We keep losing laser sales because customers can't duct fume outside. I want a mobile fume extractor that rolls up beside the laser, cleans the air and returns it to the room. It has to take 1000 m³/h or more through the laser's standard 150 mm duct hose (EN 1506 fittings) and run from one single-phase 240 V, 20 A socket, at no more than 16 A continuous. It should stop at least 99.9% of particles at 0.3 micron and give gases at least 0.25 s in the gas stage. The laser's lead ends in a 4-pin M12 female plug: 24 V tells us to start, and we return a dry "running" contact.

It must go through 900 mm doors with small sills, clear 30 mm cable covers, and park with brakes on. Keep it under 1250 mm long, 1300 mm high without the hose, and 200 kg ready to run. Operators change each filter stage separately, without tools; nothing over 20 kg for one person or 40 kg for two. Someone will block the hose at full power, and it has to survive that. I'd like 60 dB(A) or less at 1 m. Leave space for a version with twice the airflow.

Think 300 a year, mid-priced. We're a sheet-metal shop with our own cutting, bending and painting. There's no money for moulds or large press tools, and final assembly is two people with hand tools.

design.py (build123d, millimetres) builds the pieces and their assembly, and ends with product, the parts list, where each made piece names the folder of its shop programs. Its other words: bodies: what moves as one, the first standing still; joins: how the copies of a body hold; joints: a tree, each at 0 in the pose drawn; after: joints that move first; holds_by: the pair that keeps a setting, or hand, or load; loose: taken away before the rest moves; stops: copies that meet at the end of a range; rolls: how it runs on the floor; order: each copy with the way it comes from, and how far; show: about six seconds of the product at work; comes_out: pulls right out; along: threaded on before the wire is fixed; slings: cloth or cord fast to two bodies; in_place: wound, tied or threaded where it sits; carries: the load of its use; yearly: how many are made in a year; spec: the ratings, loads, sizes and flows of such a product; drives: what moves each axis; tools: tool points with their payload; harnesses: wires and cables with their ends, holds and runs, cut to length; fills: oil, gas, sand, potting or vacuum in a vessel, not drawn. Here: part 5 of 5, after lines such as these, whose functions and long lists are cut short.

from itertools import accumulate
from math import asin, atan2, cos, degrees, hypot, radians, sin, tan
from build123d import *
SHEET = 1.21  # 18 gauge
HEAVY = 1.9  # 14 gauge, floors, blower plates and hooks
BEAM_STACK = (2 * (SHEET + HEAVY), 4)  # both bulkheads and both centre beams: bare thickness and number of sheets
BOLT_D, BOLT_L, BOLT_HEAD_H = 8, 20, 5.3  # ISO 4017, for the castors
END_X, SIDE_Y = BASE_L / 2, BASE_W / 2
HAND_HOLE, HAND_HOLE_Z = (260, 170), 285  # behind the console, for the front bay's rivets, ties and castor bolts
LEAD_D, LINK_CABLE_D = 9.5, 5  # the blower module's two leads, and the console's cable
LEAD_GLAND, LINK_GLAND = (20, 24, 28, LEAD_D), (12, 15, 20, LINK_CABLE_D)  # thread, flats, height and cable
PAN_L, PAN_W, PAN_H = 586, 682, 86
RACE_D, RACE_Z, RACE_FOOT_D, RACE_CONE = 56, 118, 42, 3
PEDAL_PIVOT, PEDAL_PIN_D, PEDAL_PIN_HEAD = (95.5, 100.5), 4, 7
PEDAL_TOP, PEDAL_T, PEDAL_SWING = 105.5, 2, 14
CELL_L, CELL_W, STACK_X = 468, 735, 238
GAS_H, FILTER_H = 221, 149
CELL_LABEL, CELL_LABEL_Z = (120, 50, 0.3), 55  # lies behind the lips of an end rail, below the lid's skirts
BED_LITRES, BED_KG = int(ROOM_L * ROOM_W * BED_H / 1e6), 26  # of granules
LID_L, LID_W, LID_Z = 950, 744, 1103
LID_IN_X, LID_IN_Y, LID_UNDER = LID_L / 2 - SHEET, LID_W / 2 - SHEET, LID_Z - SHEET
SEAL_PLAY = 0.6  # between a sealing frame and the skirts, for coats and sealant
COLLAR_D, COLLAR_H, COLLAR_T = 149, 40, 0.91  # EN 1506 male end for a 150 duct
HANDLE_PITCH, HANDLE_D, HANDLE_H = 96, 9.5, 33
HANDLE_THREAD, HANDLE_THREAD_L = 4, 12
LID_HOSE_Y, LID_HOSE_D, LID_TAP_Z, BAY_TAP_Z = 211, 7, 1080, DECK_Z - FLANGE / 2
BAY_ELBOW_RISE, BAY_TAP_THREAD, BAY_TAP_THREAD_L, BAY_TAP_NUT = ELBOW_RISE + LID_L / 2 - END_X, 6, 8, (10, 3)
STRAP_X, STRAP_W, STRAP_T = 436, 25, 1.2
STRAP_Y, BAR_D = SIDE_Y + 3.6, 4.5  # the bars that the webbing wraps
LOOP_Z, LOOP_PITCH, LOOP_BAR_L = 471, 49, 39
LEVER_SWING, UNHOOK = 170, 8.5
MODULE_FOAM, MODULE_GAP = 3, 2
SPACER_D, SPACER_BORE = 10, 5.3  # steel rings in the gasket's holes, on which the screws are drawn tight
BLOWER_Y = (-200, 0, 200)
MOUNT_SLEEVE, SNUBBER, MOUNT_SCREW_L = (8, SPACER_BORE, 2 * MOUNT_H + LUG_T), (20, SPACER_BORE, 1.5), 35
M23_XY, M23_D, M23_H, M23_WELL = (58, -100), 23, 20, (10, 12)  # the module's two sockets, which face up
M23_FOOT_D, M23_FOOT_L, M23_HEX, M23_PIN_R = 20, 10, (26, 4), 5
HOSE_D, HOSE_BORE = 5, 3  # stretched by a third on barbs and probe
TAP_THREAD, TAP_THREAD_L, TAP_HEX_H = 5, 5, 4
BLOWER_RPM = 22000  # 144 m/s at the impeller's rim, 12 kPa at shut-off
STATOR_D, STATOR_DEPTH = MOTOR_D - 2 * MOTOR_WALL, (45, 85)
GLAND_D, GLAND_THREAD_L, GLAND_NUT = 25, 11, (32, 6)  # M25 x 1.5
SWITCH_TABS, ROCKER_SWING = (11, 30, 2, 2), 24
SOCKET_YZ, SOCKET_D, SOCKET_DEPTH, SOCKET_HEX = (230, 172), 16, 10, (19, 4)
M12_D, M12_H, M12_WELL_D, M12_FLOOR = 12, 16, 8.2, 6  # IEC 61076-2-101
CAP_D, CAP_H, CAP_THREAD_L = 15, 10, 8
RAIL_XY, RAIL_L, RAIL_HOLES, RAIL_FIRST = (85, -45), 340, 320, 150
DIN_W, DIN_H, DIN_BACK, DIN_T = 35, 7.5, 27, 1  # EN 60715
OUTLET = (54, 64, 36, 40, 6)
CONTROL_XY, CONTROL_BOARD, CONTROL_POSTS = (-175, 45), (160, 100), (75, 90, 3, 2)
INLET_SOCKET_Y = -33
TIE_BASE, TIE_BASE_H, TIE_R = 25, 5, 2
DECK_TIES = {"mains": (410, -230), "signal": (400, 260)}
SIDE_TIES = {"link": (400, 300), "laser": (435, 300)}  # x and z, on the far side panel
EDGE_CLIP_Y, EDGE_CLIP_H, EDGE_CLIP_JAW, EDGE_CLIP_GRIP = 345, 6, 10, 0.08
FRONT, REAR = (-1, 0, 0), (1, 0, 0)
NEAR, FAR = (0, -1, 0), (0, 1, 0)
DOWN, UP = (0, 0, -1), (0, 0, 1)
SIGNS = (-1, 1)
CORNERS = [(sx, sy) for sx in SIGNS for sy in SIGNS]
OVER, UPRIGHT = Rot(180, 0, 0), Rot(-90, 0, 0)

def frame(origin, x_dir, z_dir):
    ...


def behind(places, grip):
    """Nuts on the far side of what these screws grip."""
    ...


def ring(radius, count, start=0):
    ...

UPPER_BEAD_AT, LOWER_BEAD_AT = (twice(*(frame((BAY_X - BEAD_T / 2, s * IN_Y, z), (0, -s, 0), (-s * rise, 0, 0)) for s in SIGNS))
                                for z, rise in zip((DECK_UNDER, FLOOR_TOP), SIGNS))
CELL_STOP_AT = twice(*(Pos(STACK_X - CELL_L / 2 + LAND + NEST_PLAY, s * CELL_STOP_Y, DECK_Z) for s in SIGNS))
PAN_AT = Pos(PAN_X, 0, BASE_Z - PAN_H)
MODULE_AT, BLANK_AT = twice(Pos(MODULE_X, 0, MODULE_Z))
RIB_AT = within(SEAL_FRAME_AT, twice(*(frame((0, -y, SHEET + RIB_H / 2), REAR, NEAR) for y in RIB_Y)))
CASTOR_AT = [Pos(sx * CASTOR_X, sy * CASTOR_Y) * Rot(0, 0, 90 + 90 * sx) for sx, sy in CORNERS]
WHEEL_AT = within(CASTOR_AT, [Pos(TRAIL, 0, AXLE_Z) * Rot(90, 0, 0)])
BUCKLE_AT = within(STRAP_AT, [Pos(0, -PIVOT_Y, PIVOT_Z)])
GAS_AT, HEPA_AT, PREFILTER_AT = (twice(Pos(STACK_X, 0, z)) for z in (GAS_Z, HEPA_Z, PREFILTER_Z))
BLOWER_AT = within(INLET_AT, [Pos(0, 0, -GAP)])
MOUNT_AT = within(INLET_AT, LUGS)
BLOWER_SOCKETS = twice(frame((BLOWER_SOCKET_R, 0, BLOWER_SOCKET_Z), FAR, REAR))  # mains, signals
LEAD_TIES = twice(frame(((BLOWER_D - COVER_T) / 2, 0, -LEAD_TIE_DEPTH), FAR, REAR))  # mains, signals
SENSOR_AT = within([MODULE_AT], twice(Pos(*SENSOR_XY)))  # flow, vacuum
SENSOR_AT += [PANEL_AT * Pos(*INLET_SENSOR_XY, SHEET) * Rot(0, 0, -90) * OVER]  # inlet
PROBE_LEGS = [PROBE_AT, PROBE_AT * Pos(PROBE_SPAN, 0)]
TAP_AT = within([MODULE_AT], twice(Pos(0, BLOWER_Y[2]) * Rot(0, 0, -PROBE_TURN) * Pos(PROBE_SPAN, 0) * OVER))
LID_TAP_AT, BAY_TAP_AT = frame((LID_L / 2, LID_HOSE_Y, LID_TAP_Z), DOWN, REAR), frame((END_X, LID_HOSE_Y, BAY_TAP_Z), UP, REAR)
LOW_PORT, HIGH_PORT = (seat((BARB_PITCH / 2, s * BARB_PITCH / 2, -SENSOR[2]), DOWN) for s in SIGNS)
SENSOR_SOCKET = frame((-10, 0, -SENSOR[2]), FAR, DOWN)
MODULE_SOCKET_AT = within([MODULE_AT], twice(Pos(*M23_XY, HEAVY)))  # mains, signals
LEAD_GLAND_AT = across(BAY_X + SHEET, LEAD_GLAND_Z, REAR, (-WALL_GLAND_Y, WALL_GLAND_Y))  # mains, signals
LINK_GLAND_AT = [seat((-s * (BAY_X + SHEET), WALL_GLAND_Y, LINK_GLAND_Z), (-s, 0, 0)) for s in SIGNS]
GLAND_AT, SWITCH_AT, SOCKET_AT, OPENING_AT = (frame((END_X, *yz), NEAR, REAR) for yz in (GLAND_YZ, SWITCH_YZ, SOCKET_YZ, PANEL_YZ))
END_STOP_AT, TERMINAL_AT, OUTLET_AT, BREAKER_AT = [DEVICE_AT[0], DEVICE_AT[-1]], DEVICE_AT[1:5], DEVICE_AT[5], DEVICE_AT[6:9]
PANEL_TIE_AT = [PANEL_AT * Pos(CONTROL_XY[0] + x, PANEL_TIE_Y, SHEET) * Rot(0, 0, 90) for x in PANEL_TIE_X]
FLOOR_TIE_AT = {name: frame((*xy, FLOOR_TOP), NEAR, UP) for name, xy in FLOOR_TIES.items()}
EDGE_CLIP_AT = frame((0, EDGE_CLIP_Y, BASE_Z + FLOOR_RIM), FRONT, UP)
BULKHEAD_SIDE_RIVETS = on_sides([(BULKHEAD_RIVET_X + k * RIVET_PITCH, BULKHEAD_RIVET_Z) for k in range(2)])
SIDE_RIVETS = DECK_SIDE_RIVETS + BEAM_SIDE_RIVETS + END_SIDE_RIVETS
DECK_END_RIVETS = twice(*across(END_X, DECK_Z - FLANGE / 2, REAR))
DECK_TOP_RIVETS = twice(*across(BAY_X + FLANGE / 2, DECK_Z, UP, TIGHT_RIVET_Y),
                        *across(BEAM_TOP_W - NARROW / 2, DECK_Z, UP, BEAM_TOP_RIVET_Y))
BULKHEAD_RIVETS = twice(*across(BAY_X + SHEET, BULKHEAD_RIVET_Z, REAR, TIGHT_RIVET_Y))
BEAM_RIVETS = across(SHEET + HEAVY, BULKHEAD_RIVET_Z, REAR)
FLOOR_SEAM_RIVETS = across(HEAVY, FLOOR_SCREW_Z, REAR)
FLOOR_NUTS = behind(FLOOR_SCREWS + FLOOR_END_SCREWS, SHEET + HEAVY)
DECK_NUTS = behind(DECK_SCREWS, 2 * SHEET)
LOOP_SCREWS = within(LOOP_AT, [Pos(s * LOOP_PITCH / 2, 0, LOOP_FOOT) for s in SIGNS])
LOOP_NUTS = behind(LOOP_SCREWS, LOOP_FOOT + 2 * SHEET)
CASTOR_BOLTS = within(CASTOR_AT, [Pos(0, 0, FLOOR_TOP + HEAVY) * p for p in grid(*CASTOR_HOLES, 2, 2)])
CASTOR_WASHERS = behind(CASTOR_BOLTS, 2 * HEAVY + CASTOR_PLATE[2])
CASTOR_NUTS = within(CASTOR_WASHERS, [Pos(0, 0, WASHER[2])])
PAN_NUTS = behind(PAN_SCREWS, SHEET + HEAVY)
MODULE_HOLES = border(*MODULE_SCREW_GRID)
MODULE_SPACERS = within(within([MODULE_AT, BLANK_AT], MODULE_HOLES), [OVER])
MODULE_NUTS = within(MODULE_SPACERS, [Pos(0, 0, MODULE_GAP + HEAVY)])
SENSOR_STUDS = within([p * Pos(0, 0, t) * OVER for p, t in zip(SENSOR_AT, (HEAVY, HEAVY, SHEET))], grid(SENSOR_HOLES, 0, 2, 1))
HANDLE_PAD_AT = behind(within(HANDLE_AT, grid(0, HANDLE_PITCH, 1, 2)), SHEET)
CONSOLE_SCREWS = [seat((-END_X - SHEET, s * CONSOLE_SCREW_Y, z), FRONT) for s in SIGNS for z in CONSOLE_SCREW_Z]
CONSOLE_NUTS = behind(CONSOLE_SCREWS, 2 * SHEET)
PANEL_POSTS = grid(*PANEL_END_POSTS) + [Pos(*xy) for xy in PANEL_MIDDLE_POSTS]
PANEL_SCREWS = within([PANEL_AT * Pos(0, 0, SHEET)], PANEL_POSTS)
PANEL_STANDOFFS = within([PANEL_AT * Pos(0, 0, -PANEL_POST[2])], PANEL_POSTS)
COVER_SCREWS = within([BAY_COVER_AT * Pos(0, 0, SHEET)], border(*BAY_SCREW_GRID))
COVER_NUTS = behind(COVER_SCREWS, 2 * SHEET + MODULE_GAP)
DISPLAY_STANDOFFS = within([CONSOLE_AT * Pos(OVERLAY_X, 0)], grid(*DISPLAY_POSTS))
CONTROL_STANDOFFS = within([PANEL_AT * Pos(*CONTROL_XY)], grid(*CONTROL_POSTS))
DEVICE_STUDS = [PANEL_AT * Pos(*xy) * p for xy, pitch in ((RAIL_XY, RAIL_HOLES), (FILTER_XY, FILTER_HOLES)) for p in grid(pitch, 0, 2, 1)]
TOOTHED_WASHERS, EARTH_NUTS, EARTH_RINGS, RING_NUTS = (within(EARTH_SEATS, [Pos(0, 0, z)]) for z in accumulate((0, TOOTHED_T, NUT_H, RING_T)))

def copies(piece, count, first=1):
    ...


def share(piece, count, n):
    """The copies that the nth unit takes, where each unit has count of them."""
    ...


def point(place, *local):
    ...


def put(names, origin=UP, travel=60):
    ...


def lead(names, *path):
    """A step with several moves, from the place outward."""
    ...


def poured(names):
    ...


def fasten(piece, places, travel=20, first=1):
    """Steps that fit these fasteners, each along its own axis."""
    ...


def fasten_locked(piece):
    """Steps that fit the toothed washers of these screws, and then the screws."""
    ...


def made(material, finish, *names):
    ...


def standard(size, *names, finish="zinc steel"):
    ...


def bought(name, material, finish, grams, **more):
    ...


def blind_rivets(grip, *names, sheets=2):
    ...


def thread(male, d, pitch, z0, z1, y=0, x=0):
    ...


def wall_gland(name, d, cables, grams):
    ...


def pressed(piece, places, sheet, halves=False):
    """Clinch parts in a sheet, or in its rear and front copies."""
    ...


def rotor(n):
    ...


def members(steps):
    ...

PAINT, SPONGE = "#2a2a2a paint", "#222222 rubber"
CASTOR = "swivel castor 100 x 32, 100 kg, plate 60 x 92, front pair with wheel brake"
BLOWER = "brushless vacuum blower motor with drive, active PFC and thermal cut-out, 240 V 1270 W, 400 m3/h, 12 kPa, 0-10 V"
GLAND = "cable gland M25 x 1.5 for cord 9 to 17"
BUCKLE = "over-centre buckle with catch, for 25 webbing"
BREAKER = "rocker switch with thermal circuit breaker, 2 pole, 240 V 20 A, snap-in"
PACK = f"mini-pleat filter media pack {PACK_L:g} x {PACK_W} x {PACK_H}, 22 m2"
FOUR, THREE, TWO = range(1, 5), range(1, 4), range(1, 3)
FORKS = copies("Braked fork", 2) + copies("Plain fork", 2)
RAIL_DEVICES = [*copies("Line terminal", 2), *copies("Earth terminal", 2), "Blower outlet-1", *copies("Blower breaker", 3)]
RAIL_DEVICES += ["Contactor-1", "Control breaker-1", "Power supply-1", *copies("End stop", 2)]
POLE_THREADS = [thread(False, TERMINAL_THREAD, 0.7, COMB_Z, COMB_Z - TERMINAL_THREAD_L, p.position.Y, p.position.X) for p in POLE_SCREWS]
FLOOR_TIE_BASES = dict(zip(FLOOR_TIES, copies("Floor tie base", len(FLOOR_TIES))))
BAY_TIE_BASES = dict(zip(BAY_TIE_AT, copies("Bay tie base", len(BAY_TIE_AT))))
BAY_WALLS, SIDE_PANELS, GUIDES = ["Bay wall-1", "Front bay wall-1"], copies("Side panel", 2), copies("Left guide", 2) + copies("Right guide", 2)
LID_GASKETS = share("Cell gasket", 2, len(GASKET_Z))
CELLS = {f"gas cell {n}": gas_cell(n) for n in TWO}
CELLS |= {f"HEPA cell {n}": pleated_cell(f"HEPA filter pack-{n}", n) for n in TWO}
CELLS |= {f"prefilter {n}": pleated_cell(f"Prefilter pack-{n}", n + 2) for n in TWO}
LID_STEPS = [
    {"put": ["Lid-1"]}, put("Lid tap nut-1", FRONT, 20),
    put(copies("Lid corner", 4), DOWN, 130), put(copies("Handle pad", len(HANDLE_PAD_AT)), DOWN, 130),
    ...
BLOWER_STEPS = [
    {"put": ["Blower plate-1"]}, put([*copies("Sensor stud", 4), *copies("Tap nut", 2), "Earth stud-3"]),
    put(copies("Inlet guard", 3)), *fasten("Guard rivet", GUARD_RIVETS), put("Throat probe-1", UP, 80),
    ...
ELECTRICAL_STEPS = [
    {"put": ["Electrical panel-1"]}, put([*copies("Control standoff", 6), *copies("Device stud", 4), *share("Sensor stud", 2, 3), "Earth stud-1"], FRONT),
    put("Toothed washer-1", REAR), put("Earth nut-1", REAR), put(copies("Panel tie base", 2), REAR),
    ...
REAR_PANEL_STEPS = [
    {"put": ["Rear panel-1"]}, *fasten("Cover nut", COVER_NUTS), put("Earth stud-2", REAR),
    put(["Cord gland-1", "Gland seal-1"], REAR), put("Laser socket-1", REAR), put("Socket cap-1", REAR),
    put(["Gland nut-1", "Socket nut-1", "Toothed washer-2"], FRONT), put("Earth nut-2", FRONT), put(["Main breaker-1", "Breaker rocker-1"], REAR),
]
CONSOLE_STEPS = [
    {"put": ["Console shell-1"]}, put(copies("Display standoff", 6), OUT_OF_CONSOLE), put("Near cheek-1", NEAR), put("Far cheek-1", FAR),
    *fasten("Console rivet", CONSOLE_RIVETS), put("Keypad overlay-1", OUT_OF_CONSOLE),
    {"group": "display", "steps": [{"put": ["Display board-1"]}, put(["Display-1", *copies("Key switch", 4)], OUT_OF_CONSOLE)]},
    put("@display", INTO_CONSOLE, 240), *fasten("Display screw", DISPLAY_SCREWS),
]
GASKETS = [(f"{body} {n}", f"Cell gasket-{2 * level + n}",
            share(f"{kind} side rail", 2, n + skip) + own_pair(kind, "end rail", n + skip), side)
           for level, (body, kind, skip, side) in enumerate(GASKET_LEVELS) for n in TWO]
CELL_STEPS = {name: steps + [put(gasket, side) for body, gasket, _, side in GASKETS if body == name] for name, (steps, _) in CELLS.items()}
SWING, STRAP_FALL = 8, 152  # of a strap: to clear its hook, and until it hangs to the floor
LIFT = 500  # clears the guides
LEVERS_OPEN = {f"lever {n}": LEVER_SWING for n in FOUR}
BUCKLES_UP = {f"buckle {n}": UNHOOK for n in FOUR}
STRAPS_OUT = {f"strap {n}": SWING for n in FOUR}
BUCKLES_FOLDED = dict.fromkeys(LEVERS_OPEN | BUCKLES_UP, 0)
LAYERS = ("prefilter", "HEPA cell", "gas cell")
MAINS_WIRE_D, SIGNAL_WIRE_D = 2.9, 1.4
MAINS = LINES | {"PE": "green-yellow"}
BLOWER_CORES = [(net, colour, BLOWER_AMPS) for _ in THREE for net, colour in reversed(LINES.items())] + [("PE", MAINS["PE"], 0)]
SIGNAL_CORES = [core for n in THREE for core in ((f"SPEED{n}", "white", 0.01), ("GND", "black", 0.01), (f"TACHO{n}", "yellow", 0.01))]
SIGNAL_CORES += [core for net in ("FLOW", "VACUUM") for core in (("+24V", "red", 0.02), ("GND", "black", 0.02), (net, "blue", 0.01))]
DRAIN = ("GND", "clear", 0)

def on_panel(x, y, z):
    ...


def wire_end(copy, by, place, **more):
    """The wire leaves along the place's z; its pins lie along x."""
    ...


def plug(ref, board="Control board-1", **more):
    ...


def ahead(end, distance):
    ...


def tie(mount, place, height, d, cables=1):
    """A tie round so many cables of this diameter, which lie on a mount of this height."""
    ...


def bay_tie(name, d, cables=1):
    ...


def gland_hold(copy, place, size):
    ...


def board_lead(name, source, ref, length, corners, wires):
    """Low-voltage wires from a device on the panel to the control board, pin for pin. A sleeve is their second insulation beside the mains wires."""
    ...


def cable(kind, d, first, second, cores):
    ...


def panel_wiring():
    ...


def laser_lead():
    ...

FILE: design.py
def module_lead(n, name, source, kind, cores, in_bay, in_chamber):
    """A cable from the bay, through its gland, to a plug on top of the blower module. The plug goes on after threading."""
    socket = wire_end(f"{name} socket-1", f"M23 {len(cores)}", MODULE_SOCKET_AT[n - 1] * Pos(0, 0, M23_H), fitted_in_place=True)
    return {"name": f"{name} lead", "after": "@blower module", "ends": {"bay": source, "module": socket},
            "holds": {"deck": bay_tie(name.lower(), LEAD_D), "gland": gland_hold(f"Lead gland-{n}", LEAD_GLAND_AT[n - 1], LEAD_GLAND)},
            "runs": [["bay", *in_bay, "gland", *in_chamber, "module"]], "cables": [cable(kind, LEAD_D, "bay", "module", cores)]}


def module_leads():
    outlet = wire_end("Blower outlet-1", "pluggable 5.08 7", OUTLET_AT * Pos(0, 0, DIN_H + OUTLET[3]))
    return [module_lead(1, "Mains", outlet, "7xAWG16 cable", BLOWER_CORES,
                        [240, [445, -115, 410], [425, -160, 465], "deck", 175, [385, -315, 455]], [375, [225, -280, 450], [222, -140, 420]]),
            module_lead(2, "Signal", plug("J3"), "15xAWG24 screened cable", [*SIGNAL_CORES, DRAIN],
                        [210, [365, 190, 435], "deck", 140, [378, 318, 460]], [440, [180, 295, 450], [115, 140, 420]])]


def module_harness(side, name, cores, ends, size, holds, runs):
    """A module socket's own wires, under the plate. They are tied to each blower, so that its shaking doesn't reach the plug."""
    back = MODULE_SOCKET_AT[side] * OVER * Pos(0, 0, M23_FOOT_L)
    pins = {str(pin): point(back * p) for pin, p in enumerate(ring(M23_PIN_R, len(cores)), 1)}
    blowers = {f"blower {n}": wire_end(f"Blower cap-{n}", ("JST VH 3", "JST XH 3")[side], p * BLOWER_SOCKETS[side]) for n, p in zip(THREE, BLOWER_AT)}
    return {"name": f"{name} harness", "after": f"Mount nut-{len(MOUNT_AT)}",
            "ends": {"socket": wire_end(f"{name} socket-1", "lead", back, pins=pins), **blowers}, "holds": holds,
            "runs": [{"via": run, "cover": "sleeve"} for run in runs],
            "wires": [[net, f"socket.{pin}", end, f"{size} {colour}", amps] for pin, end, (net, colour, amps) in zip(pins, ends, cores)]}


def cover_ties(side, d, counts):
    return {f"cover {n}": tie(f"Blower cover-{n}", p * LEAD_TIES[side], TIE_BASE_H, d, count) for n, p, count in zip(THREE, BLOWER_AT, counts)}


def under_plate(x, y, depth):
    return point(MODULE_AT, x, y, -depth)


def blower_mains():
    """The earth wire is spliced to each blower and to the plate's stud."""
    harness = module_harness(
        0, "Mains", BLOWER_CORES, [f"blower {n}.{pin}" for n in THREE for pin in (2, 1)] + ["splice.1"], "AWG16",
        {"fork": {"at": under_plate(66, -100, 47), "along": DOWN}, **cover_ties(0, MAINS_WIRE_D, (3, 6, 3))},
        [["socket", 42, "fork"], ["fork", 110, "cover 1"], ["fork", 61, "splice", 48, "cover 2", 210, "cover 3"],
         ["fork", 80, under_plate(88, -105, 45), "stud"],
         *([f"cover {n}", 145, under_plate(92, y + 35 * s, 80), under_plate(98, y + 10 * s, 122), f"blower {n}"]
           for n, y, s in zip(THREE, BLOWER_Y, (-1, 1, 1)))])
    harness["ends"] |= {"splice": {"by": "splice", "at": under_plate(80, -45, 55), "along": FAR},
                        "stud": wire_end("Earth stud-3", "ring M5", frame(EARTH_RINGS[2].position, DOWN, FAR))}
    harness["wires"] += [["PE", "splice.1", end, f"AWG16 {MAINS['PE']}"] for end in ("stud.1", *(f"blower {n}.3" for n in THREE))]
    return harness


def blower_signals():
    units = [*(f"blower {n}" for n in THREE), "flow", "vacuum"]
    harness = module_harness(
        1, "Signal", SIGNAL_CORES, [f"{unit}.{pin}" for unit in units for pin in THREE], "AWG24",
        {"fork": {"at": under_plate(-62, 100, 40), "along": DOWN}, "branch": {"at": under_plate(-82, -85, 50), "along": NEAR},
         **cover_ties(1, SIGNAL_WIRE_D, (3, 9, 3))},
        [["socket", 34, "fork"], ["fork", 110, "cover 3"], ["fork", 110, "cover 2", 90, "branch", 120, "cover 1"],
         ["fork", 90, under_plate(-35, 100, 60), "flow"], ["branch", 130, under_plate(-25, -100, 68), "vacuum"],
         *([f"cover {n}", 135, under_plate(-88, y + 30 * s, 80), under_plate(-90, y + 8 * s, 124), f"blower {n}"]
           for n, y, s in zip(THREE, BLOWER_Y, (-1, -1, 1)))])
    harness["ends"] |= {unit: wire_end(f"{unit.title()} sensor-1", "JST PH 3", p * SENSOR_SOCKET) for unit, p in zip(units[-2:], SENSOR_AT)}
    return harness


def console_link():
    """Two twisted pairs in a screen, along the far side of the base and through a gland in each bay wall."""
    return {
        "name": "Console link", "after": "@side 2",
        "ends": {"control": plug("J4", fitted_in_place=True), "display": plug("J1", "Display board-1")},
        "holds": {"panel": tie("Panel tie base-1", PANEL_TIE_AT[0], TIE_BASE_H, LINK_CABLE_D), "side": bay_tie("link", LINK_CABLE_D),
                  **{f"gland {n}": gland_hold(f"Link gland-{n}", p, LINK_GLAND) for n, p in zip(TWO, LINK_GLAND_AT)},
                  "seam": tie("Edge clip-1", EDGE_CLIP_AT, EDGE_CLIP_H, LINK_CABLE_D),
                  **{name: tie(base, FLOOR_TIE_AT[name], TIE_BASE_H, LINK_CABLE_D) for name, base in FLOOR_TIE_BASES.items()}},
        "runs": [["control", 43, "panel", 265, [355, 290, 428], [395, 350, 390], "side", 205, [385, 350, 190], "gland 1", 318, "seam",
                  318, "gland 2", 140, [-355, 315, 150], "front", 120, "riser",
                  470, [-345, -30, 170], [-400, -20, 265], [-END_X, 0, HAND_HOLE_Z], "display"]],
        "cables": [cable("4xAWG24 screened twisted-pair cable", LINK_CABLE_D, "control", "display",
                         [("+5V", "red", 0.1), ("GND", "black", 0.1), ("LINK_A", "white", 0.03), ("LINK_B", "green", 0.03), DRAIN])],
    }


def hose(name, after, tap, tap_barb, sensor, port, *run):
    return {"name": f"{name} hose", "after": after,
            "ends": {"tap": wire_end(tap, "fitting", tap_barb * Pos(0, 0, 1)), "sensor": wire_end(sensor, "fitting", port * Pos(0, 0, 1))},
            "runs": [["tap", *run, "sensor"]],
            "cables": [{"kind": f"silicone hose {HOSE_D}x{HOSE_BORE}", "d": HOSE_D, "from": "tap", "to": "sensor"}]}


def sensor_hoses():
    """The eye lies below the chamber's pressure, and the chamber below the exhaust's, which is within 0.1 kPa of the room.
    The vacuum sensor's high port is open to the exhaust."""
    hoses = [("Throat", "Throat probe-1", PROBE_LEGS[1] * OVER, "Flow sensor-1", SENSOR_AT[0] * LOW_PORT),
             ("Chamber", "Pressure tap-1", TAP_AT[0], "Flow sensor-1", SENSOR_AT[0] * HIGH_PORT),
             ("Vacuum", "Pressure tap-2", TAP_AT[1], "Vacuum sensor-1", SENSOR_AT[1] * LOW_PORT)]
    return [hose(name, "Sensor nut-4", tap, place * Pos(0, 0, TAP_HEX_H), sensor, port,
                 120, point(Pos((place.position + port.position) / 2), 0, 0, -48)) for name, tap, place, sensor, port in hoses]


def inlet_sensor_lines():
    """Its high port is open to the bay, at the room's pressure. No air flows in the hose, so no dust is drawn into it."""
    socket = wire_end("Inlet sensor-1", "JST PH 3", SENSOR_AT[2] * SENSOR_SOCKET)
    return [hose("Inlet", "Bay tap nut-1", "Bay tap-1", BAY_TAP_AT * OVER * Pos(0, 0, BAY_TAP_THREAD_L), "Inlet sensor-1", SENSOR_AT[2] * LOW_PORT, 150),
            board_lead("Inlet sensor", socket, "J6", 125, [ahead(socket, 28), on_panel(CONTROL_XY[0], CONTROL_XY[1] + INLET_SOCKET_Y, 49)],
                       [("+24V", "AWG24 red", 0.02), ("GND", "AWG24 black", 0.02), ("INLET", "AWG24 blue", 0.01)])]


product = {
    "name": "Mobile laser fume extractor",
    "yearly": 300,
    "pieces": {
        **made("structural steel S355", PAINT, "Floor", "Castor bearer", "Lid hook"),
        **made("steel DC01", PAINT, "Side panel", "Side stiffener", "Front panel", "Rear panel", "Deck",
               "Centre beam", "Bulkhead", "Cell stop"),
        **made("steel HC260LA", PAINT, "Bay wall", "Front bay wall", "Wall stiffener", "Lid", "Lid rib"),  # they carry the vacuum of a blocked hose
        **made("steel DC01", PAINT, "Left guide", "Right guide",
               "Exhaust pan", "Near pan cheek", "Far pan cheek", "Electrical panel", "Bay cover"),
        **made("steel DC01", PAINT, "Console shell", "Near cheek", "Far cheek",
               "Sealing frame", "Lid corner", "Handle pad"),
        **made("galvanised steel DX51D", "zinc steel", "Blower plate", "Inlet guard", "Inlet collar"),
        **made("aluminium 6063-T6", "aluminium", "Gas side rail", "Gas end rail", "Filter side rail", "HEPA end rail", "Prefilter end rail",
               "Cell strut", "Lifting bar", "Coding tab"),
        **made("aluminium 5052-H32", "aluminium", "Corner key", "Corner lap", "Gas corner lap", "Bed screen", "Screen stiffener", "Blanking plate"),
        **made("foam", SPONGE, "Cell gasket", "Module gasket", "Cover gasket", "Blower seal"),
        **made("foam", "dark grey foam", "Pan lining", "Pan side lining", "Exhaust lining", "Suction lining", "Blank lining"),
        **made("felt", "white felt", "Scrim"),
        **made("fabric", "#2f2f2f fabric", "Strap"),
        **made("cast polyurethane", "#e4d9b4 plastic", "Potting", "Side potting"),
        **made("cast polyurethane", "black rubber", "Bulkhead bead", "Upper bead", "Lower bead", "Lid bead"),
        **made("PET", "#8c8c8c plastic", "Keypad overlay"),
        **made("brass C260", "brass", "Throat probe"),
        **made("FR4", "green", "Control board", "Display board"),
        **blind_rivets(2 * SHEET, "Side rivet", "Deck end rivet", "Deck top rivet", "Console rivet", "Frame rivet"),
        **blind_rivets(2 * SHEET + SEAL_PLAY, "Lid rivet"),
        **blind_rivets(SHEET + COLLAR_T, "Collar rivet"),
        **blind_rivets(SHEET + HEAVY, "Bulkhead rivet", "Bulkhead side rivet", "Guard rivet"),
        **blind_rivets(2 * HEAVY, "Floor seam rivet"),
        **blind_rivets(BEAM_STACK[0], "Beam rivet", sheets=BEAM_STACK[1]),
        **standard("ISO7380 M5x10", "Floor screw", "Wall screw", "Pan screw", "Panel screw", "Cover screw",
                   "Console screw", "Module screw", finish="blackened steel"),
        **standard("ISO7380 M5x8", "Floor end screw", "Deck screw", finish="blackened steel"),
        **standard(f"ISO7380 M5x{MOUNT_SCREW_L}", "Mount screw"),
        **standard("ISO7380 M5x16", "Guide screw"),
        **standard("ISO7045 M4x12", "Handle screw"),
        **standard("ISO7045 M4x10", "Loop screw", "Terminal screw", "Module handle screw"),
        **standard("ISO7045 M3x8", "Control screw", "Display screw"),
        **standard(f"ISO4017 M{BOLT_D}x{BOLT_L}", "Castor bolt"),
        **standard("ISO7089 M8", "Castor washer"),
        **standard("ISO7040 M8", "Castor nut"),
        **standard("ISO7040 M5", "Guide nut", "Lug nut", "Mount nut"),
        **standard(f"ISO4035 M{BAY_TAP_THREAD}", "Bay tap nut"),
        **standard("ISO10511 M4", "Device nut"),
        **standard("ISO10511 M3", "Sensor nut"),
        **standard("ISO4032 M5", "Earth nut"),
        **standard("CLINCH M5", "Floor nut", "Deck nut", "Wall nut", "Pan nut", "Module nut", "Cover nut", "Console nut", "Tap nut", "Lid tap nut"),
        **standard("CLINCH M4", "Loop nut"),
        **standard("STANDOFF M3x10", "Control standoff", "Display standoff"),
        **standard("STANDOFF M5x25", "Panel standoff"),
        **standard("STUD M3x10", "Sensor stud"),
        **standard("STUD M4x12", "Device stud"),
        **standard("STUD M5x16", "Earth stud"),
        "Castor plate": bought(CASTOR, "steel", "zinc steel", 190),
        "Braked fork": bought(CASTOR, "steel", "zinc steel", 350),
        "Plain fork": bought(CASTOR, "steel", "zinc steel", 260),
        "Brake pedal": bought(CASTOR, "steel", "zinc steel", 50),
        "Pedal pad": bought(CASTOR, "PA6", "black plastic", 8),
        "Castor wheel": bought(CASTOR, "PP", "#c8c9c6 plastic", 100),
        "Castor tyre": bought(CASTOR, "rubber", "#6f7470 rubber", 160),
        "Blower cover": bought(BLOWER, "aluminium", "aluminium", 215),
        "Blower case": bought(BLOWER, "aluminium", "aluminium", 380),
        "Blower end shield": bought(BLOWER, "aluminium", "aluminium", 115),
        "Blower bearing": bought(BLOWER, "steel", "steel", 12),
        "Blower stator": bought(BLOWER, "steel", "blackened steel", 890),
        "Blower winding": bought(BLOWER, "copper", "copper", 300),
        "Blower drive": bought(BLOWER, "FR4", "#1f5a35 plastic", 150),
        "Blower cap": bought(BLOWER, "PA6-GF30 V0", "black plastic", 75),
        "Blower rotor": bought(BLOWER, "steel", "steel", 380),
        "Blower impeller": bought(BLOWER, "aluminium", "aluminium", 105),
        "Blower mount": bought("flanged rubber isolator bush 18 x 8, spigot 12, 40 Shore A", "rubber CR", "black rubber", 3),
        "Mount sleeve": bought("spacer sleeve {} x {} x {}".format(*MOUNT_SLEEVE), "steel", "zinc steel", 5.3),
        "Mount washer": bought("wide washer {} x {} x {}".format(*SNUBBER), "steel", "zinc steel", 3.4),
        "Flow sensor": bought("differential pressure sensor 2.5 kPa, 24 V, 0-10 V, barbs 4", "PBT-GF30", "black plastic", 30),
        **{name: bought("differential pressure sensor 5 kPa, overload 30 kPa, 24 V, 0-10 V, barbs 4", "PBT-GF30", "black plastic", 30)
           for name in ("Vacuum sensor", "Inlet sensor")},
        **{f"{name} socket": bought(f"M23 panel connector, male, {poles}, with leads", "brass", "nickel", 45,
                                    threads=[thread(True, M23_FOOT_D, 1.5, 0, -M23_FOOT_L)])
           for name, poles in (("Mains", "6 pins and leading earth, 300 V 20 A"), ("Signal", "16 pins"))},
        "Module socket nut": bought("locknut M20 x 1.5", "brass", "nickel", 9, threads=[thread(False, M23_FOOT_D, 1.5, 0, M23_HEX[1])]),
        **wall_gland("Lead gland", LEAD_GLAND[0], "6 to 12", 10),
        **wall_gland("Link gland", LINK_GLAND[0], "3 to 6.5", 4),
        "Pressure tap": bought(f"hose barb M5 for tube {HOSE_D}x{HOSE_BORE}", "brass", "brass", 3,
                               threads=[thread(True, TAP_THREAD, 0.8, 0, -TAP_THREAD_L)]),
        "Lid tap": bought("adjustable hose elbow M5 with sealing ring, barb 4", "brass", "nickel", 8,
                          threads=[thread(True, TAP_THREAD, 0.8, 0, -TAP_THREAD_L)]),
        "Bay tap": bought("bulkhead hose elbow M6, barbs 4", "brass", "nickel", 12,
                          threads=[thread(True, BAY_TAP_THREAD, 1, 0, -BAY_TAP_THREAD_L)]),
        "Lid hose": bought(f"silicone vacuum hose {LID_HOSE_D}x{HOSE_BORE}", "silicone", "black rubber", 22, tube=LID_HOSE_D),
        "Hose clip": bought(f"ear clip for hose {LID_HOSE_D}", "steel", "steel", 0.5),  # its ear is left off
        "Cord gland": bought(GLAND, "PA6", "#2a2a2a plastic", 24, threads=[thread(True, GLAND_D, 1.5, 0, -GLAND_THREAD_L)]),
        "Gland seal": bought(GLAND, "rubber CR", "black rubber", 4),
        "Gland nut": bought("gland locknut M25 x 1.5", "PA6", "black plastic", 3, threads=[thread(False, GLAND_D, 1.5, 0, GLAND_NUT[1])]),
        "Laser socket": bought("M12 panel connector, male, 4 pin, 24 V, with leads", "brass", "nickel", 22,
                               threads=[thread(True, SOCKET_D, 1.5, 0, -SOCKET_DEPTH), thread(True, M12_D, 1, M12_FLOOR, M12_H)]),
        "Socket nut": bought("locknut M16 x 1.5", "brass", "nickel", 4, threads=[thread(False, SOCKET_D, 1.5, 0, SOCKET_HEX[1])]),
        "Socket cap": bought("dust cap M12 x 1", "PA6", "black plastic", 1, threads=[thread(False, M12_D, 1, 0, CAP_THREAD_L)]),
        "Main breaker": bought(BREAKER, "PA6", "black plastic", 45),
        "Breaker rocker": bought(BREAKER, "PA6", "red plastic", 4),
        "Line filter": bought("mains line filter 250 V 20 A, tabs 6.3", "steel", "zinc steel", 320),
        "Device rail": bought(f"DIN rail 35 x 7.5, {RAIL_L} long", "steel", "zinc steel", 120),
        "Line terminal": bought("rail terminal block 6 mm2, 41 A", "PA6", "grey plastic", 14),
        "Earth terminal": bought("rail earth terminal block 6 mm2", "PA6", "#8fb82a plastic", 22),
        "End stop": bought("rail end stop, snap-on", "PA6", "grey plastic", 6),
        "Blower outlet": bought("rail socket for a 5.08 plug, 6 poles and earth through its foot, 320 V 12 A", "PA6", "green plastic", 80),
        "Feed busbar": bought("comb busbar, 2 pole, 63 A, 4 forks at 18", "copper", "light grey plastic", 12),
        "Load busbar": bought("comb busbar, 2 pole, 63 A, 8 forks at 18", "copper", "light grey plastic", 28),
        "Control breaker": bought("miniature circuit breaker 2 pole, 240 V C2", "PA6", "light grey plastic", 230, threads=POLE_THREADS),
        "Contactor": bought("rail contactor 2 pole, 240 V 40 A, coil 24 V DC 3 W", "PA6", "light grey plastic", 220, threads=POLE_THREADS),
        "Blower breaker": bought("miniature circuit breaker 2 pole, 240 V C10", "PA6", "light grey plastic", 230, threads=POLE_THREADS),
        "Power supply": bought("rail power supply 240 V to 24 V DC, 15 W", "PC", "dark grey plastic", 80),
        "Display": bought("graphic LCD module 128 x 64 with cover glass, 3.3 V", "glass", "#98afd3 plastic", 45),
        "Key switch": bought("tactile switch 6 x 6 with round cap 8", "PA6", "#7c7c7c plastic", 1),
        "Toothed washer": bought("toothed lock washer DIN 6798 A 5.3", "steel", "zinc steel", 0.3),
        "Lock washer": bought("toothed lock washer DIN 6798 A 5.3, black zinc", "steel", "blackened steel", 0.3),
        **{name: bought(f"spacer washer {SPACER_D} x {SPACER_BORE} x {MODULE_GAP}", "steel", "zinc steel", 0.9)
           for name in ("Module spacer", "Cover spacer")},
        **{name: bought("self-adhesive cable tie base 25 x 25", "ABS", "white plastic", 1.5)
           for name in ("Floor tie base", "Panel tie base", "Bay tie base")},
        "Edge clip": bought("edge clip for a cable tie, edges 3 to 6", "PA6", "black plastic", 1),
        "HEPA filter pack": bought(f"{PACK}, H14", "filter paper", "white paper", 2300),
        "Prefilter pack": bought(f"{PACK}, F9", "filter paper", "#efe9d2 paper", 2000),
        **{f"{name} label": bought("printed polyester label {} x {}, {}".format(*CELL_LABEL[:2], name), "PET", finish, 2.5)
           for name, finish in (("HEPA", "#2f6fb0 plastic"), ("Prefilter", "#e0b030 plastic"))},
        "Duct seal": bought("double-lip duct seal 150", "rubber EPDM", "black rubber", 6),
        "Seal band": bought("retaining band for duct seal 150", "steel", "zinc steel", 14, flexible=True),
        **{name: bought("round pull handle 9.5, M4 at 96", "aluminium", "#303030 paint", 26,
                        threads=[thread(False, HANDLE_THREAD, 0.7, 0, HANDLE_THREAD_L, s * HANDLE_PITCH / 2) for s in SIGNS])
           for name in ("Handle", "Module handle")},
        "Strap loop": bought("footman loop for 25 webbing", "steel", "blackened steel", 7),
        "Eye stitch": bought("bonded polyester thread, Tex 90", "fabric", "#2f2f2f fabric", 0.1),
        "Strap keeper": bought("webbing keeper clip 25", "acetal (POM)", "#404040 plastic", 2),
        "Buckle frame": bought(BUCKLE, "steel", "#181818 paint", 14),
        "Buckle lever": bought(BUCKLE, "steel", "#181818 paint", 13),
    },
    "bodies": {
        "base": copies("Floor", 2),
        "lid": members(LID_STEPS),
        **{name: members(steps) for name, steps in CELL_STEPS.items()},
        **{f"rotor {n}": rotor(n) for n in THREE},
        **{f"fork {n}": [name] for n, name in zip(FOUR, FORKS)},
        **{f"wheel {n}": [f"Castor wheel-{n}", f"Castor tyre-{n}"] for n in FOUR},
        **{f"pedal {n}": [f"Brake pedal-{n}", f"Pedal pad-{n}"] for n in TWO},
        **{f"strap {n}": [f"Strap-{n}", f"Eye stitch-{n}", f"Strap keeper-{n}"] for n in FOUR},
        **{f"buckle {n}": [f"Buckle frame-{n}"] for n in FOUR},
        **{f"lever {n}": [f"Buckle lever-{n}"] for n in FOUR},
        "rocker": ["Breaker rocker-1"],
    },
    "joins": [
        *pressed("Floor nut", FLOOR_NUTS, "Floor", True), *pressed("Pan nut", PAN_NUTS, "Floor", True),
        *pressed("Module nut", MODULE_NUTS, "Bulkhead", True),
        *pressed("Loop nut", LOOP_NUTS, "Deck"), *pressed("Console nut", CONSOLE_NUTS, "Front panel"),
        *pressed("Cover nut", COVER_NUTS, "Rear panel"), *pressed("Deck nut", DECK_NUTS, "Deck"),
        *pressed("Sensor stud", SENSOR_STUDS[:4], "Blower plate"), *([stud, "Electrical panel-1", "press"] for stud in share("Sensor stud", 2, 3)),
        ["Lid tap nut-1", "Lid-1", "press"], ["Lid hose-1", "Lid tap-1", "press"], ["Hose clip-1", "Lid hose-1", "clamp"],
        *pressed("Tap nut", TAP_AT, "Blower plate"), *pressed("Panel standoff", PANEL_STANDOFFS, "Bay wall"),
        ["Throat probe-1", "Blower plate-1", "solder"], ["Throat probe-1", "Inlet guard-2", "solder"],
        *pressed("Control standoff", CONTROL_STANDOFFS, "Electrical panel"), *pressed("Device stud", DEVICE_STUDS, "Electrical panel"),
        *pressed("Display standoff", DISPLAY_STANDOFFS, "Console shell"),
        *([nut, wall, "press"] for n, wall in zip(TWO, BAY_WALLS) for nut in share("Wall nut", 4, n)),
        ["Earth stud-1", "Electrical panel-1", "press"], ["Earth stud-2", "Rear panel-1", "press"], ["Earth stud-3", "Blower plate-1", "press"],
        ["Pan lining-1", "Exhaust pan-1", "glue"], ["Pan side lining-1", "Far pan cheek-1", "glue"],
        ["Pan side lining-2", "Near pan cheek-1", "glue"], ["Blank lining-1", "Blanking plate-1", "glue"],
        *([f"{lining} lining-{n}", wall, "glue"] for lining in ("Exhaust", "Suction") for n, wall in zip(TWO, BAY_WALLS)),
        *([f"Module gasket-{n}", f"Bulkhead-{n}", "glue"] for n in TWO), ["Cover gasket-1", "Bay cover-1", "glue"],
        *([seal, "Blower plate-1", "glue"] for seal in copies("Blower seal", 3)),
        ["Main breaker-1", "Rear panel-1", "snap"],
        *([device, "Device rail-1", "snap"] for device in RAIL_DEVICES),
        *([base, "Electrical panel-1", "glue"] for base in copies("Panel tie base", 2)),
        *([base, "Floor-2", "glue"] for base in FLOOR_TIE_BASES.values()),
        *([base, "Deck-1" if name in DECK_TIES else "Side panel-2", "glue"] for name, base in BAY_TIE_BASES.items()),
        *(["Edge clip-1", floor, "clamp"] for floor in copies("Floor", 2)),
        ["Keypad overlay-1", "Console shell-1", "glue"], *([gasket, f"Sealing frame-{n}", "glue"] for n, gasket in zip(TWO, LID_GASKETS)),
        *([name, "Display board-1", "solder"] for name in ("Display-1", *copies("Key switch", 4))),
        *(join for _, joins in CELLS.values() for join in joins), *([gasket, r, "glue"] for _, gasket, rails, _ in GASKETS for r in rails),
        *([name, "Lid-1", "weld"] for name in copies("Lid rib", len(RIB_AT)) + copies("Lid corner", 4) + copies("Lid hook", 4)),  # spot welds
        *([name, "Lid-1", "weld"] for name in copies("Handle pad", len(HANDLE_PAD_AT))),  # spot welds
        *([name, f"Side panel-{n}", "weld"] for n in TWO for name in share("Side stiffener", 2, n)),  # spot welds, dressed flat outside
        *([name, wall, "weld"] for n, wall in zip(TWO, BAY_WALLS) for name in share("Wall stiffener", 3, n)),  # spot welds
        *([f"Castor bearer-{n}", f"Floor-{n}", "weld"] for n in TWO),  # spot welds
        *([name, "Deck-1", "weld"] for name in copies("Cell stop", len(CELL_STOP_AT))),  # spot welds
        # Every lap of the air chambers is bedded in polyurethane sealant, and beads of it shut the corners
        *([wall, other, "glue"] for n, wall in zip(TWO, BAY_WALLS) for other in (*SIDE_PANELS, "Deck-1", f"Floor-{n}")),
        *([f"{piece}-{n}", other, "glue"] for piece in ("Bulkhead", "Bulkhead bead")
          for n, wall in zip(TWO, BAY_WALLS) for other in (*SIDE_PANELS, wall, f"Centre beam-{n}")),
        *([f"Bulkhead bead-{n}", f"Bulkhead-{n}", "glue"] for n in TWO), [*copies("Centre beam", 2), "glue"],
        *([bead, other, "glue"] for piece, places in (("Upper bead", UPPER_BEAD_AT), ("Lower bead", LOWER_BEAD_AT))
          for bead, p in zip(copies(piece, 4), places) for other in (BAY_WALLS[p.position.X < 0], SIDE_PANELS[p.position.Y > 0])),
        *([side, other, "glue"] for side in SIDE_PANELS for other in ("Deck-1", "Rear panel-1", *copies("Centre beam", 2))),
        *([guide, "Deck-1", "glue"] for guide in GUIDES),  # the sealant beds its foot, and fills the slots round its tongues
        *(["Deck-1", end, "glue"] for end in ("Front panel-1", "Rear panel-1")),  # bedded likewise
        *(["Lid bead-1", name, "glue"] for name in ("Lid-1", *copies("Sealing frame", 2))), [*copies("Sealing frame", 2), "glue"],  # bedded likewise
        *([name, "Exhaust pan-1", "weld"] for name in ("Near pan cheek-1", "Far pan cheek-1")),  # spot welds
        ["Inlet collar-1", "Lid-1", "glue"],  # bedded in polyurethane sealant before it is riveted
        ["Duct seal-1", "Inlet collar-1", "crimp"],  # the steel band is drawn tight over it
        *([f"Strap keeper-{n}", f"Strap-{n}", "clamp"] for n in FOUR),
        *([f"Eye stitch-{n}", f"Strap-{n}", "sew"] for n in FOUR),
    ],
    "joints": [
        *({"name": f"blower {n}", "type": "hinge", "on": "base", "moves": f"rotor {n}",
           "at": point(p, 0, 0, -sum(STATOR_DEPTH) / 2), "axis": UP}
          for n, p in zip(THREE, BLOWER_AT)),
        *({"name": f"swivel {n}", "type": "hinge", "on": "base", "moves": f"fork {n}", "at": point(p, 0, 0, RACE_Z), "axis": UP}
          for n, p in zip(FOUR, CASTOR_AT)),
        *({"name": f"wheel {n}", "type": "hinge", "on": f"fork {n}", "moves": f"wheel {n}", "at": point(p), "axis": FAR}
          for n, p in zip(FOUR, WHEEL_AT)),
        *({"name": f"brake {n}", "type": "hinge", "on": f"fork {n}", "moves": f"pedal {n}",
           "at": point(p, PEDAL_PIVOT[0], 0, PEDAL_PIVOT[1]), "axis": FAR,
           "range": [0, PEDAL_SWING], "holds_by": [f"Braked fork-{n}", f"Brake pedal-{n}"]} for n, p in zip(TWO, CASTOR_AT)),
        {"name": "main switch", "type": "hinge", "on": "base", "moves": "rocker", "at": point(SWITCH_AT),
         "axis": FAR, "range": [0, ROCKER_SWING], "holds_by": ["Main breaker-1", "Breaker rocker-1"]},
        *({"name": f"strap {n}", "type": "hinge", "on": "base", "moves": f"strap {n}",
           "at": [sx * STRAP_X, sy * STRAP_Y, LOOP_Z], "axis": [-sy, 0, 0], "range": [0, STRAP_FALL],
           "after": {f"lever {n}": LEVER_SWING, f"buckle {n}": UNHOOK}, "holds_by": "hand"} for n, (sx, sy) in zip(FOUR, CORNERS)),
        # The webbing runs through the open buckle, which pulls right off its tail; the slide is only the lift off the hook
        *({"name": f"buckle {n}", "type": "slide", "on": f"strap {n}",
           "moves": f"buckle {n}", "at": point(p), "axis": UP, "range": [0, UNHOOK],
           "after": {f"lever {n}": LEVER_SWING}, "holds_by": "hand", "comes_out": True} for n, p in zip(FOUR, BUCKLE_AT)),
        # A hand swings the lever; shut, it lies past centre on its stop, and the frame's pips catch it
        *({"name": f"lever {n}", "type": "hinge", "on": f"buckle {n}", "moves": f"lever {n}",
           "at": point(p), "axis": [-sy, 0, 0], "range": [0, LEVER_SWING], "holds_by": [f"Buckle frame-{n}", f"Buckle lever-{n}"]}
          for n, p, (_, sy) in zip(FOUR, BUCKLE_AT, CORNERS)),
        {"name": "lid", "type": "slide", "on": "base", "moves": "lid", "at": [0, 0, LID_Z],
         "axis": UP, "range": [0, LIFT], "loose": True, "after": STRAPS_OUT},
        *({"name": f"{layer} {n}", "type": "slide", "on": "base", "moves": f"{layer} {n}",
           "at": point(places[n - 1]), "axis": UP, "range": [0, LIFT], "loose": True,
           "after": STRAPS_OUT | {"lid": LIFT} | {f"{above} {n}": LIFT for above in LAYERS[:k]}}
          for k, (layer, places) in enumerate(zip(LAYERS, (PREFILTER_AT, HEPA_AT, GAS_AT))) for n in TWO),
    ],
    "stops": [
        *({"joint": f"lever {n}", "at": 0, "between": [f"Buckle lever-{n}", f"Buckle frame-{n}"]} for n in FOUR),
        *({"joint": f"brake {n}", "at": PEDAL_SWING, "between": [f"Brake pedal-{n}", f"Castor tyre-{n}"]} for n in TWO),
        *({"joint": f"gas cell {n}", "at": 0, "between": [f"Gas side rail-{2 * n}", "Deck-1"]} for n in TWO),
    ],
    "slings": [[f"Strap-{n}", "base", f"lever {n}"] for n in FOUR],  # from the strap loop to the lever's spool
    "drives": [{"joint": f"blower {n}", "by": [f"Blower case-{n}", f"Blower rotor-{n}"],
                "rated": 0.48, "peak": 0.9, "speed": 6 * BLOWER_RPM, "brake": False}
               for n in THREE],
    "fills": [{"in": share("Bed screen", 2, n)[0], "of": "granular activated carbon with potassium permanganate", "litres": BED_LITRES}
              for n in TWO],
    "carries": [{"on": share("Bed screen", 2, n)[:1], "newtons": round(9.81 * BED_KG)} for n in TWO],  # the weight of the granules
    "tools": [{"on": "Inlet collar-1", "at": [0, 0, LID_Z + COLLAR_H], "payload_kg": 3}],  # the hose from the laser
    # Supply: 240 V 16 A by a 3 x AWG12 cord through the gland to the terminals, then main breaker (20 A), line filter and contactor.
    # The controller caps the blowers at 95% speed, which brings the 16 A down to 13.7.
    # Blowers 1 to 3: 240 V 5.3 A each, from the load busbar through its own C10 breaker, the outlet and the module's mains plug.
    # 24 V 0.6 A from the power supply, which the feed busbar and the C2 breaker feed ahead of the contactor: control board (J1),
    # contactor coil (J2), flow and vacuum sensors (J3, with each blower's 0-10 V and tacho) and inlet sensor (J6).
    # 5 V 0.1 A and RS-485 from J4 to the display board.
    # Laser socket: isolated start input and dry running contact at J5. Earth: three studs, the filter, the rail and each blower;
    # from the studs, toothed washers and clinch nuts carry it on to deck, floors, walls, sides, bulkhead, cover and pan.
    # The inlet sensor reads the vacuum under the lid, which hose and collar make: 0.4 to 0.9 kPa at 1200 m3/h, however full the filters are.
    # The chamber's vacuum less this is the filters' own loss: 0.5 kPa clean; the controller warns at 2, and holds the chamber under 4.
    # It stops all blowers and opens the running contact if a tacho fails, if the flow can't be held, or if the lid's vacuum is under 70%
    # of that learnt for the flow at set-up. With the lid off, a cell missing or the lid's hose unplugged, that vacuum is near 0.
    "harnesses": [*panel_wiring(), laser_lead(), *module_leads(), blower_mains(), blower_signals(), console_link(),
                  *sensor_hoses(), *inlet_sensor_lines()],
    "rolls": {"along": REAR, "wheels": [[f"wheel {n}", f"Castor tyre-{n}"] for n in FOUR]},
    "order": [
        # Each floor takes its nuts and its bearer, and is coated, before the two meet
        {"put": ["Floor-1"]}, put("Floor-2", FRONT), *fasten("Floor nut", FLOOR_NUTS), *fasten("Pan nut", PAN_NUTS),
        put(copies("Castor bearer", 2)), *fasten("Floor seam rivet", FLOOR_SEAM_RIVETS),
        *(put([f"Castor plate-{n}", name, f"Castor wheel-{n}", f"Castor tyre-{n}",
               *([f"Brake pedal-{n}", f"Pedal pad-{n}"] if n in TWO else [])], DOWN)
          for n, name in zip(FOUR, FORKS)),
        put([*FLOOR_TIE_BASES.values(), "Edge clip-1"]),
        *fasten("Castor bolt", CASTOR_BOLTS), *fasten("Castor washer", CASTOR_WASHERS), *fasten("Castor nut", CASTOR_NUTS),
        *({"group": f"bay wall {n}",
           "steps": [{"put": [wall]}, put(share("Wall stiffener", 3, n), side), put(share("Wall nut", 4, n), UP, 20), *posts]}
          for n, wall, side, posts in zip(TWO, BAY_WALLS, (REAR, FRONT), ([put(copies("Panel standoff", len(PANEL_POSTS)), FRONT)], []))),
        *({"group": f"bulkhead {n}", "steps": [{"put": [f"Bulkhead-{n}"]}, put(share("Module nut", len(MODULE_HOLES), n), DOWN, 30)]} for n in TWO),
        put("@bay wall 1"), put("@bay wall 2"), *fasten_locked("Wall screw"),

        put("@bulkhead 1", UP, 280), put("@bulkhead 2", UP, 280), *fasten("Bulkhead rivet", BULKHEAD_RIVETS),
        put("Centre beam-1", UP, 320), put("Centre beam-2", UP, 320), *fasten("Beam rivet", BEAM_RIVETS),
        put(["Exhaust lining-1", "Suction lining-1"], FRONT), put(["Exhaust lining-2", "Suction lining-2"], REAR),
        *fasten("Lead gland", LEAD_GLAND_AT), *fasten("Lead gland nut", behind(LEAD_GLAND_AT, SHEET)),
        *fasten("Link gland", LINK_GLAND_AT), *fasten("Link gland nut", behind(LINK_GLAND_AT, SHEET)),
        {"group": "deck", "steps": [{"put": ["Deck-1"]}, put(copies("Cell stop", len(CELL_STOP_AT))), *fasten("Loop nut", LOOP_NUTS),
                                    *fasten("Deck nut", DECK_NUTS), put([BAY_TIE_BASES[name] for name in DECK_TIES], DOWN, 80)]},
        put("@deck", UP, 90), *fasten("Deck top rivet", DECK_TOP_RIVETS),
        {"group": "front panel", "steps": [{"put": ["Front panel-1"]}, *fasten("Console nut", CONSOLE_NUTS)]}, put("@front panel", FRONT),
        {"group": "electrical module", "steps": ELECTRICAL_STEPS}, put("@electrical module", REAR, 160), *fasten("Panel screw", PANEL_SCREWS),
        {"group": "rear panel", "steps": REAR_PANEL_STEPS}, put("@rear panel", REAR), put("Lug nut-2", FRONT, 20),
        *fasten("Deck end rivet", DECK_END_RIVETS), *fasten_locked("Deck screw"), *fasten_locked("Floor end screw"),
        put("Bay tap-1", REAR, 30), lead("Bay tap nut-1", (-20, 0, 0), (0, 0, -60), (80, 0, 0)),
        *({"group": f"side {n}", "steps": [{"put": [f"Side panel-{n}"]}, put(share("Side stiffener", 2, n) + ties, inside)]}
          for n, inside, ties in zip(TWO, (FAR, NEAR), ([], [BAY_TIE_BASES[name] for name in SIDE_TIES]))),
        put("@side 1", NEAR), put("@side 2", FAR), *fasten("Side rivet", SIDE_RIVETS),
        *fasten("Bulkhead side rivet", BULKHEAD_SIDE_RIVETS), *fasten_locked("Floor screw"),
        put(copies("Left guide", 2), UP, 100), put(copies("Right guide", 2), UP, 100),
        *(lead(share(piece, 4, n), (x, 0, 0), (0, -40 * s, 0), (0, 0, 120))
          for piece, x in (("Guide screw", 100), ("Guide nut", -100)) for n, s in zip(TWO, SIGNS)),
        *(poured(copies(f"{bead} bead", count)) for bead, count in (("Bulkhead", 2), ("Upper", 4), ("Lower", 4))),
        put(copies("Module gasket", 2), UP, 280), put(copies("Module spacer", len(MODULE_SPACERS))),
        {"group": "blower module", "steps": BLOWER_STEPS}, put("@blower module", UP, 420),
        {"group": "blank", "steps": [{"put": ["Blanking plate-1"]}, put("Blank lining-1", DOWN)]},
        put("@blank", UP, 280), *fasten_locked("Module screw"),
        {"group": "cover", "steps": [{"put": ["Bay cover-1"]}, put("Cover gasket-1", FRONT), put(copies("Cover spacer", len(COVER_SCREWS)), FRONT)]},
        put("@cover", REAR), *fasten_locked("Cover screw"),
        {"group": "console", "steps": CONSOLE_STEPS}, put("@console", FRONT), *fasten("Console screw", CONSOLE_SCREWS),
        {"group": "pan", "steps": [{"put": ["Exhaust pan-1"]}, put("Near pan cheek-1", NEAR), put("Far pan cheek-1", FAR),
                                   put(["Pan lining-1", *copies("Pan side lining", 2)], UP, 100)]},
        put("@pan", DOWN, 130), *fasten_locked("Pan screw"),
        *(step for name, steps in CELL_STEPS.items() for step in ({"group": name, "steps": steps}, put(f"@{name}", UP, LIFT))),
        {"group": "lid", "steps": LID_STEPS}, put("@lid", UP, 100),
        # On the bench, a strap's eye is sewn round its loop, and keeper and buckle are threaded on
        *(step for n, (_, sy) in zip(FOUR, CORNERS) for step in (
            {"group": f"strap {n}", "steps": [{"put": [f"Strap loop-{n}"]}, {"put": [f"Strap-{n}"], "in_place": "threaded"},
                                              put(f"Eye stitch-{n}", (0, -sy, 0), 20), {"put": [f"Strap keeper-{n}"], "along": f"Strap-{n}"},
                                              {"put": [f"Buckle frame-{n}", f"Buckle lever-{n}"], "along": f"Strap-{n}"}]},
            lead(f"@strap {n}", (0, 0, UNHOOK), (0, sy * 40, 0)))),
        *fasten("Loop screw", LOOP_SCREWS),
    ],
    "show": [
        {"move": {"roll": 250}, "seconds": 1},
        {"move": {f"brake {n}": PEDAL_SWING for n in TWO}, "seconds": 0.3},
        {"move": {"main switch": ROCKER_SWING}, "seconds": 0.2},
        {"move": {f"blower {n}": 2160 for n in THREE}, "seconds": 1.9, "steady": True},
        {"move": {"main switch": 0}, "seconds": 0.2},
        {"move": LEVERS_OPEN, "seconds": 0.3}, {"move": BUCKLES_UP, "seconds": 0.1},
        {"move": STRAPS_OUT, "seconds": 0.2}, {"move": BUCKLES_FOLDED, "seconds": 0.2},
        {"move": {"lid": 400}, "seconds": 0.8},
        {"move": {f"{layer} {n}": rise for layer, rise in zip(LAYERS, (240, 120)) for n in TWO}, "seconds": 0.8},
    ],
    "spec": {
        "size": [1090, 762, 1143],
        "grams": 163000 - 2000 * BED_KG,
        "volts": 240,
        "watts": 3840,
        "mates": [["Laser socket-1", "M12 male"]],
        # 0.12 bar is the vacuum at a blocked inlet, not a pressure, and ends at the blowers
        "flows": [  # from the collar to the prefilters; then, past the porous media, from under the carbon to the outlet
            {"of": "air", "bar": 0.12, "in": [0, 0, LID_UNDER - 15], "out": point(PREFILTER_AT[1], 0, CELL_W / 4, FILTER_H)},
            {"of": "air", "bar": 0.12, "in": point(GAS_AT[1]), "out": point(PAN_AT, (PAN_H - PAN_L) / 2, 0, PAN_H / 2)},
        ],
        "loads": [{"on": f"Lid hook-{n}", "newtons": 200, "way": DOWN} for n in FOUR],
    },
}
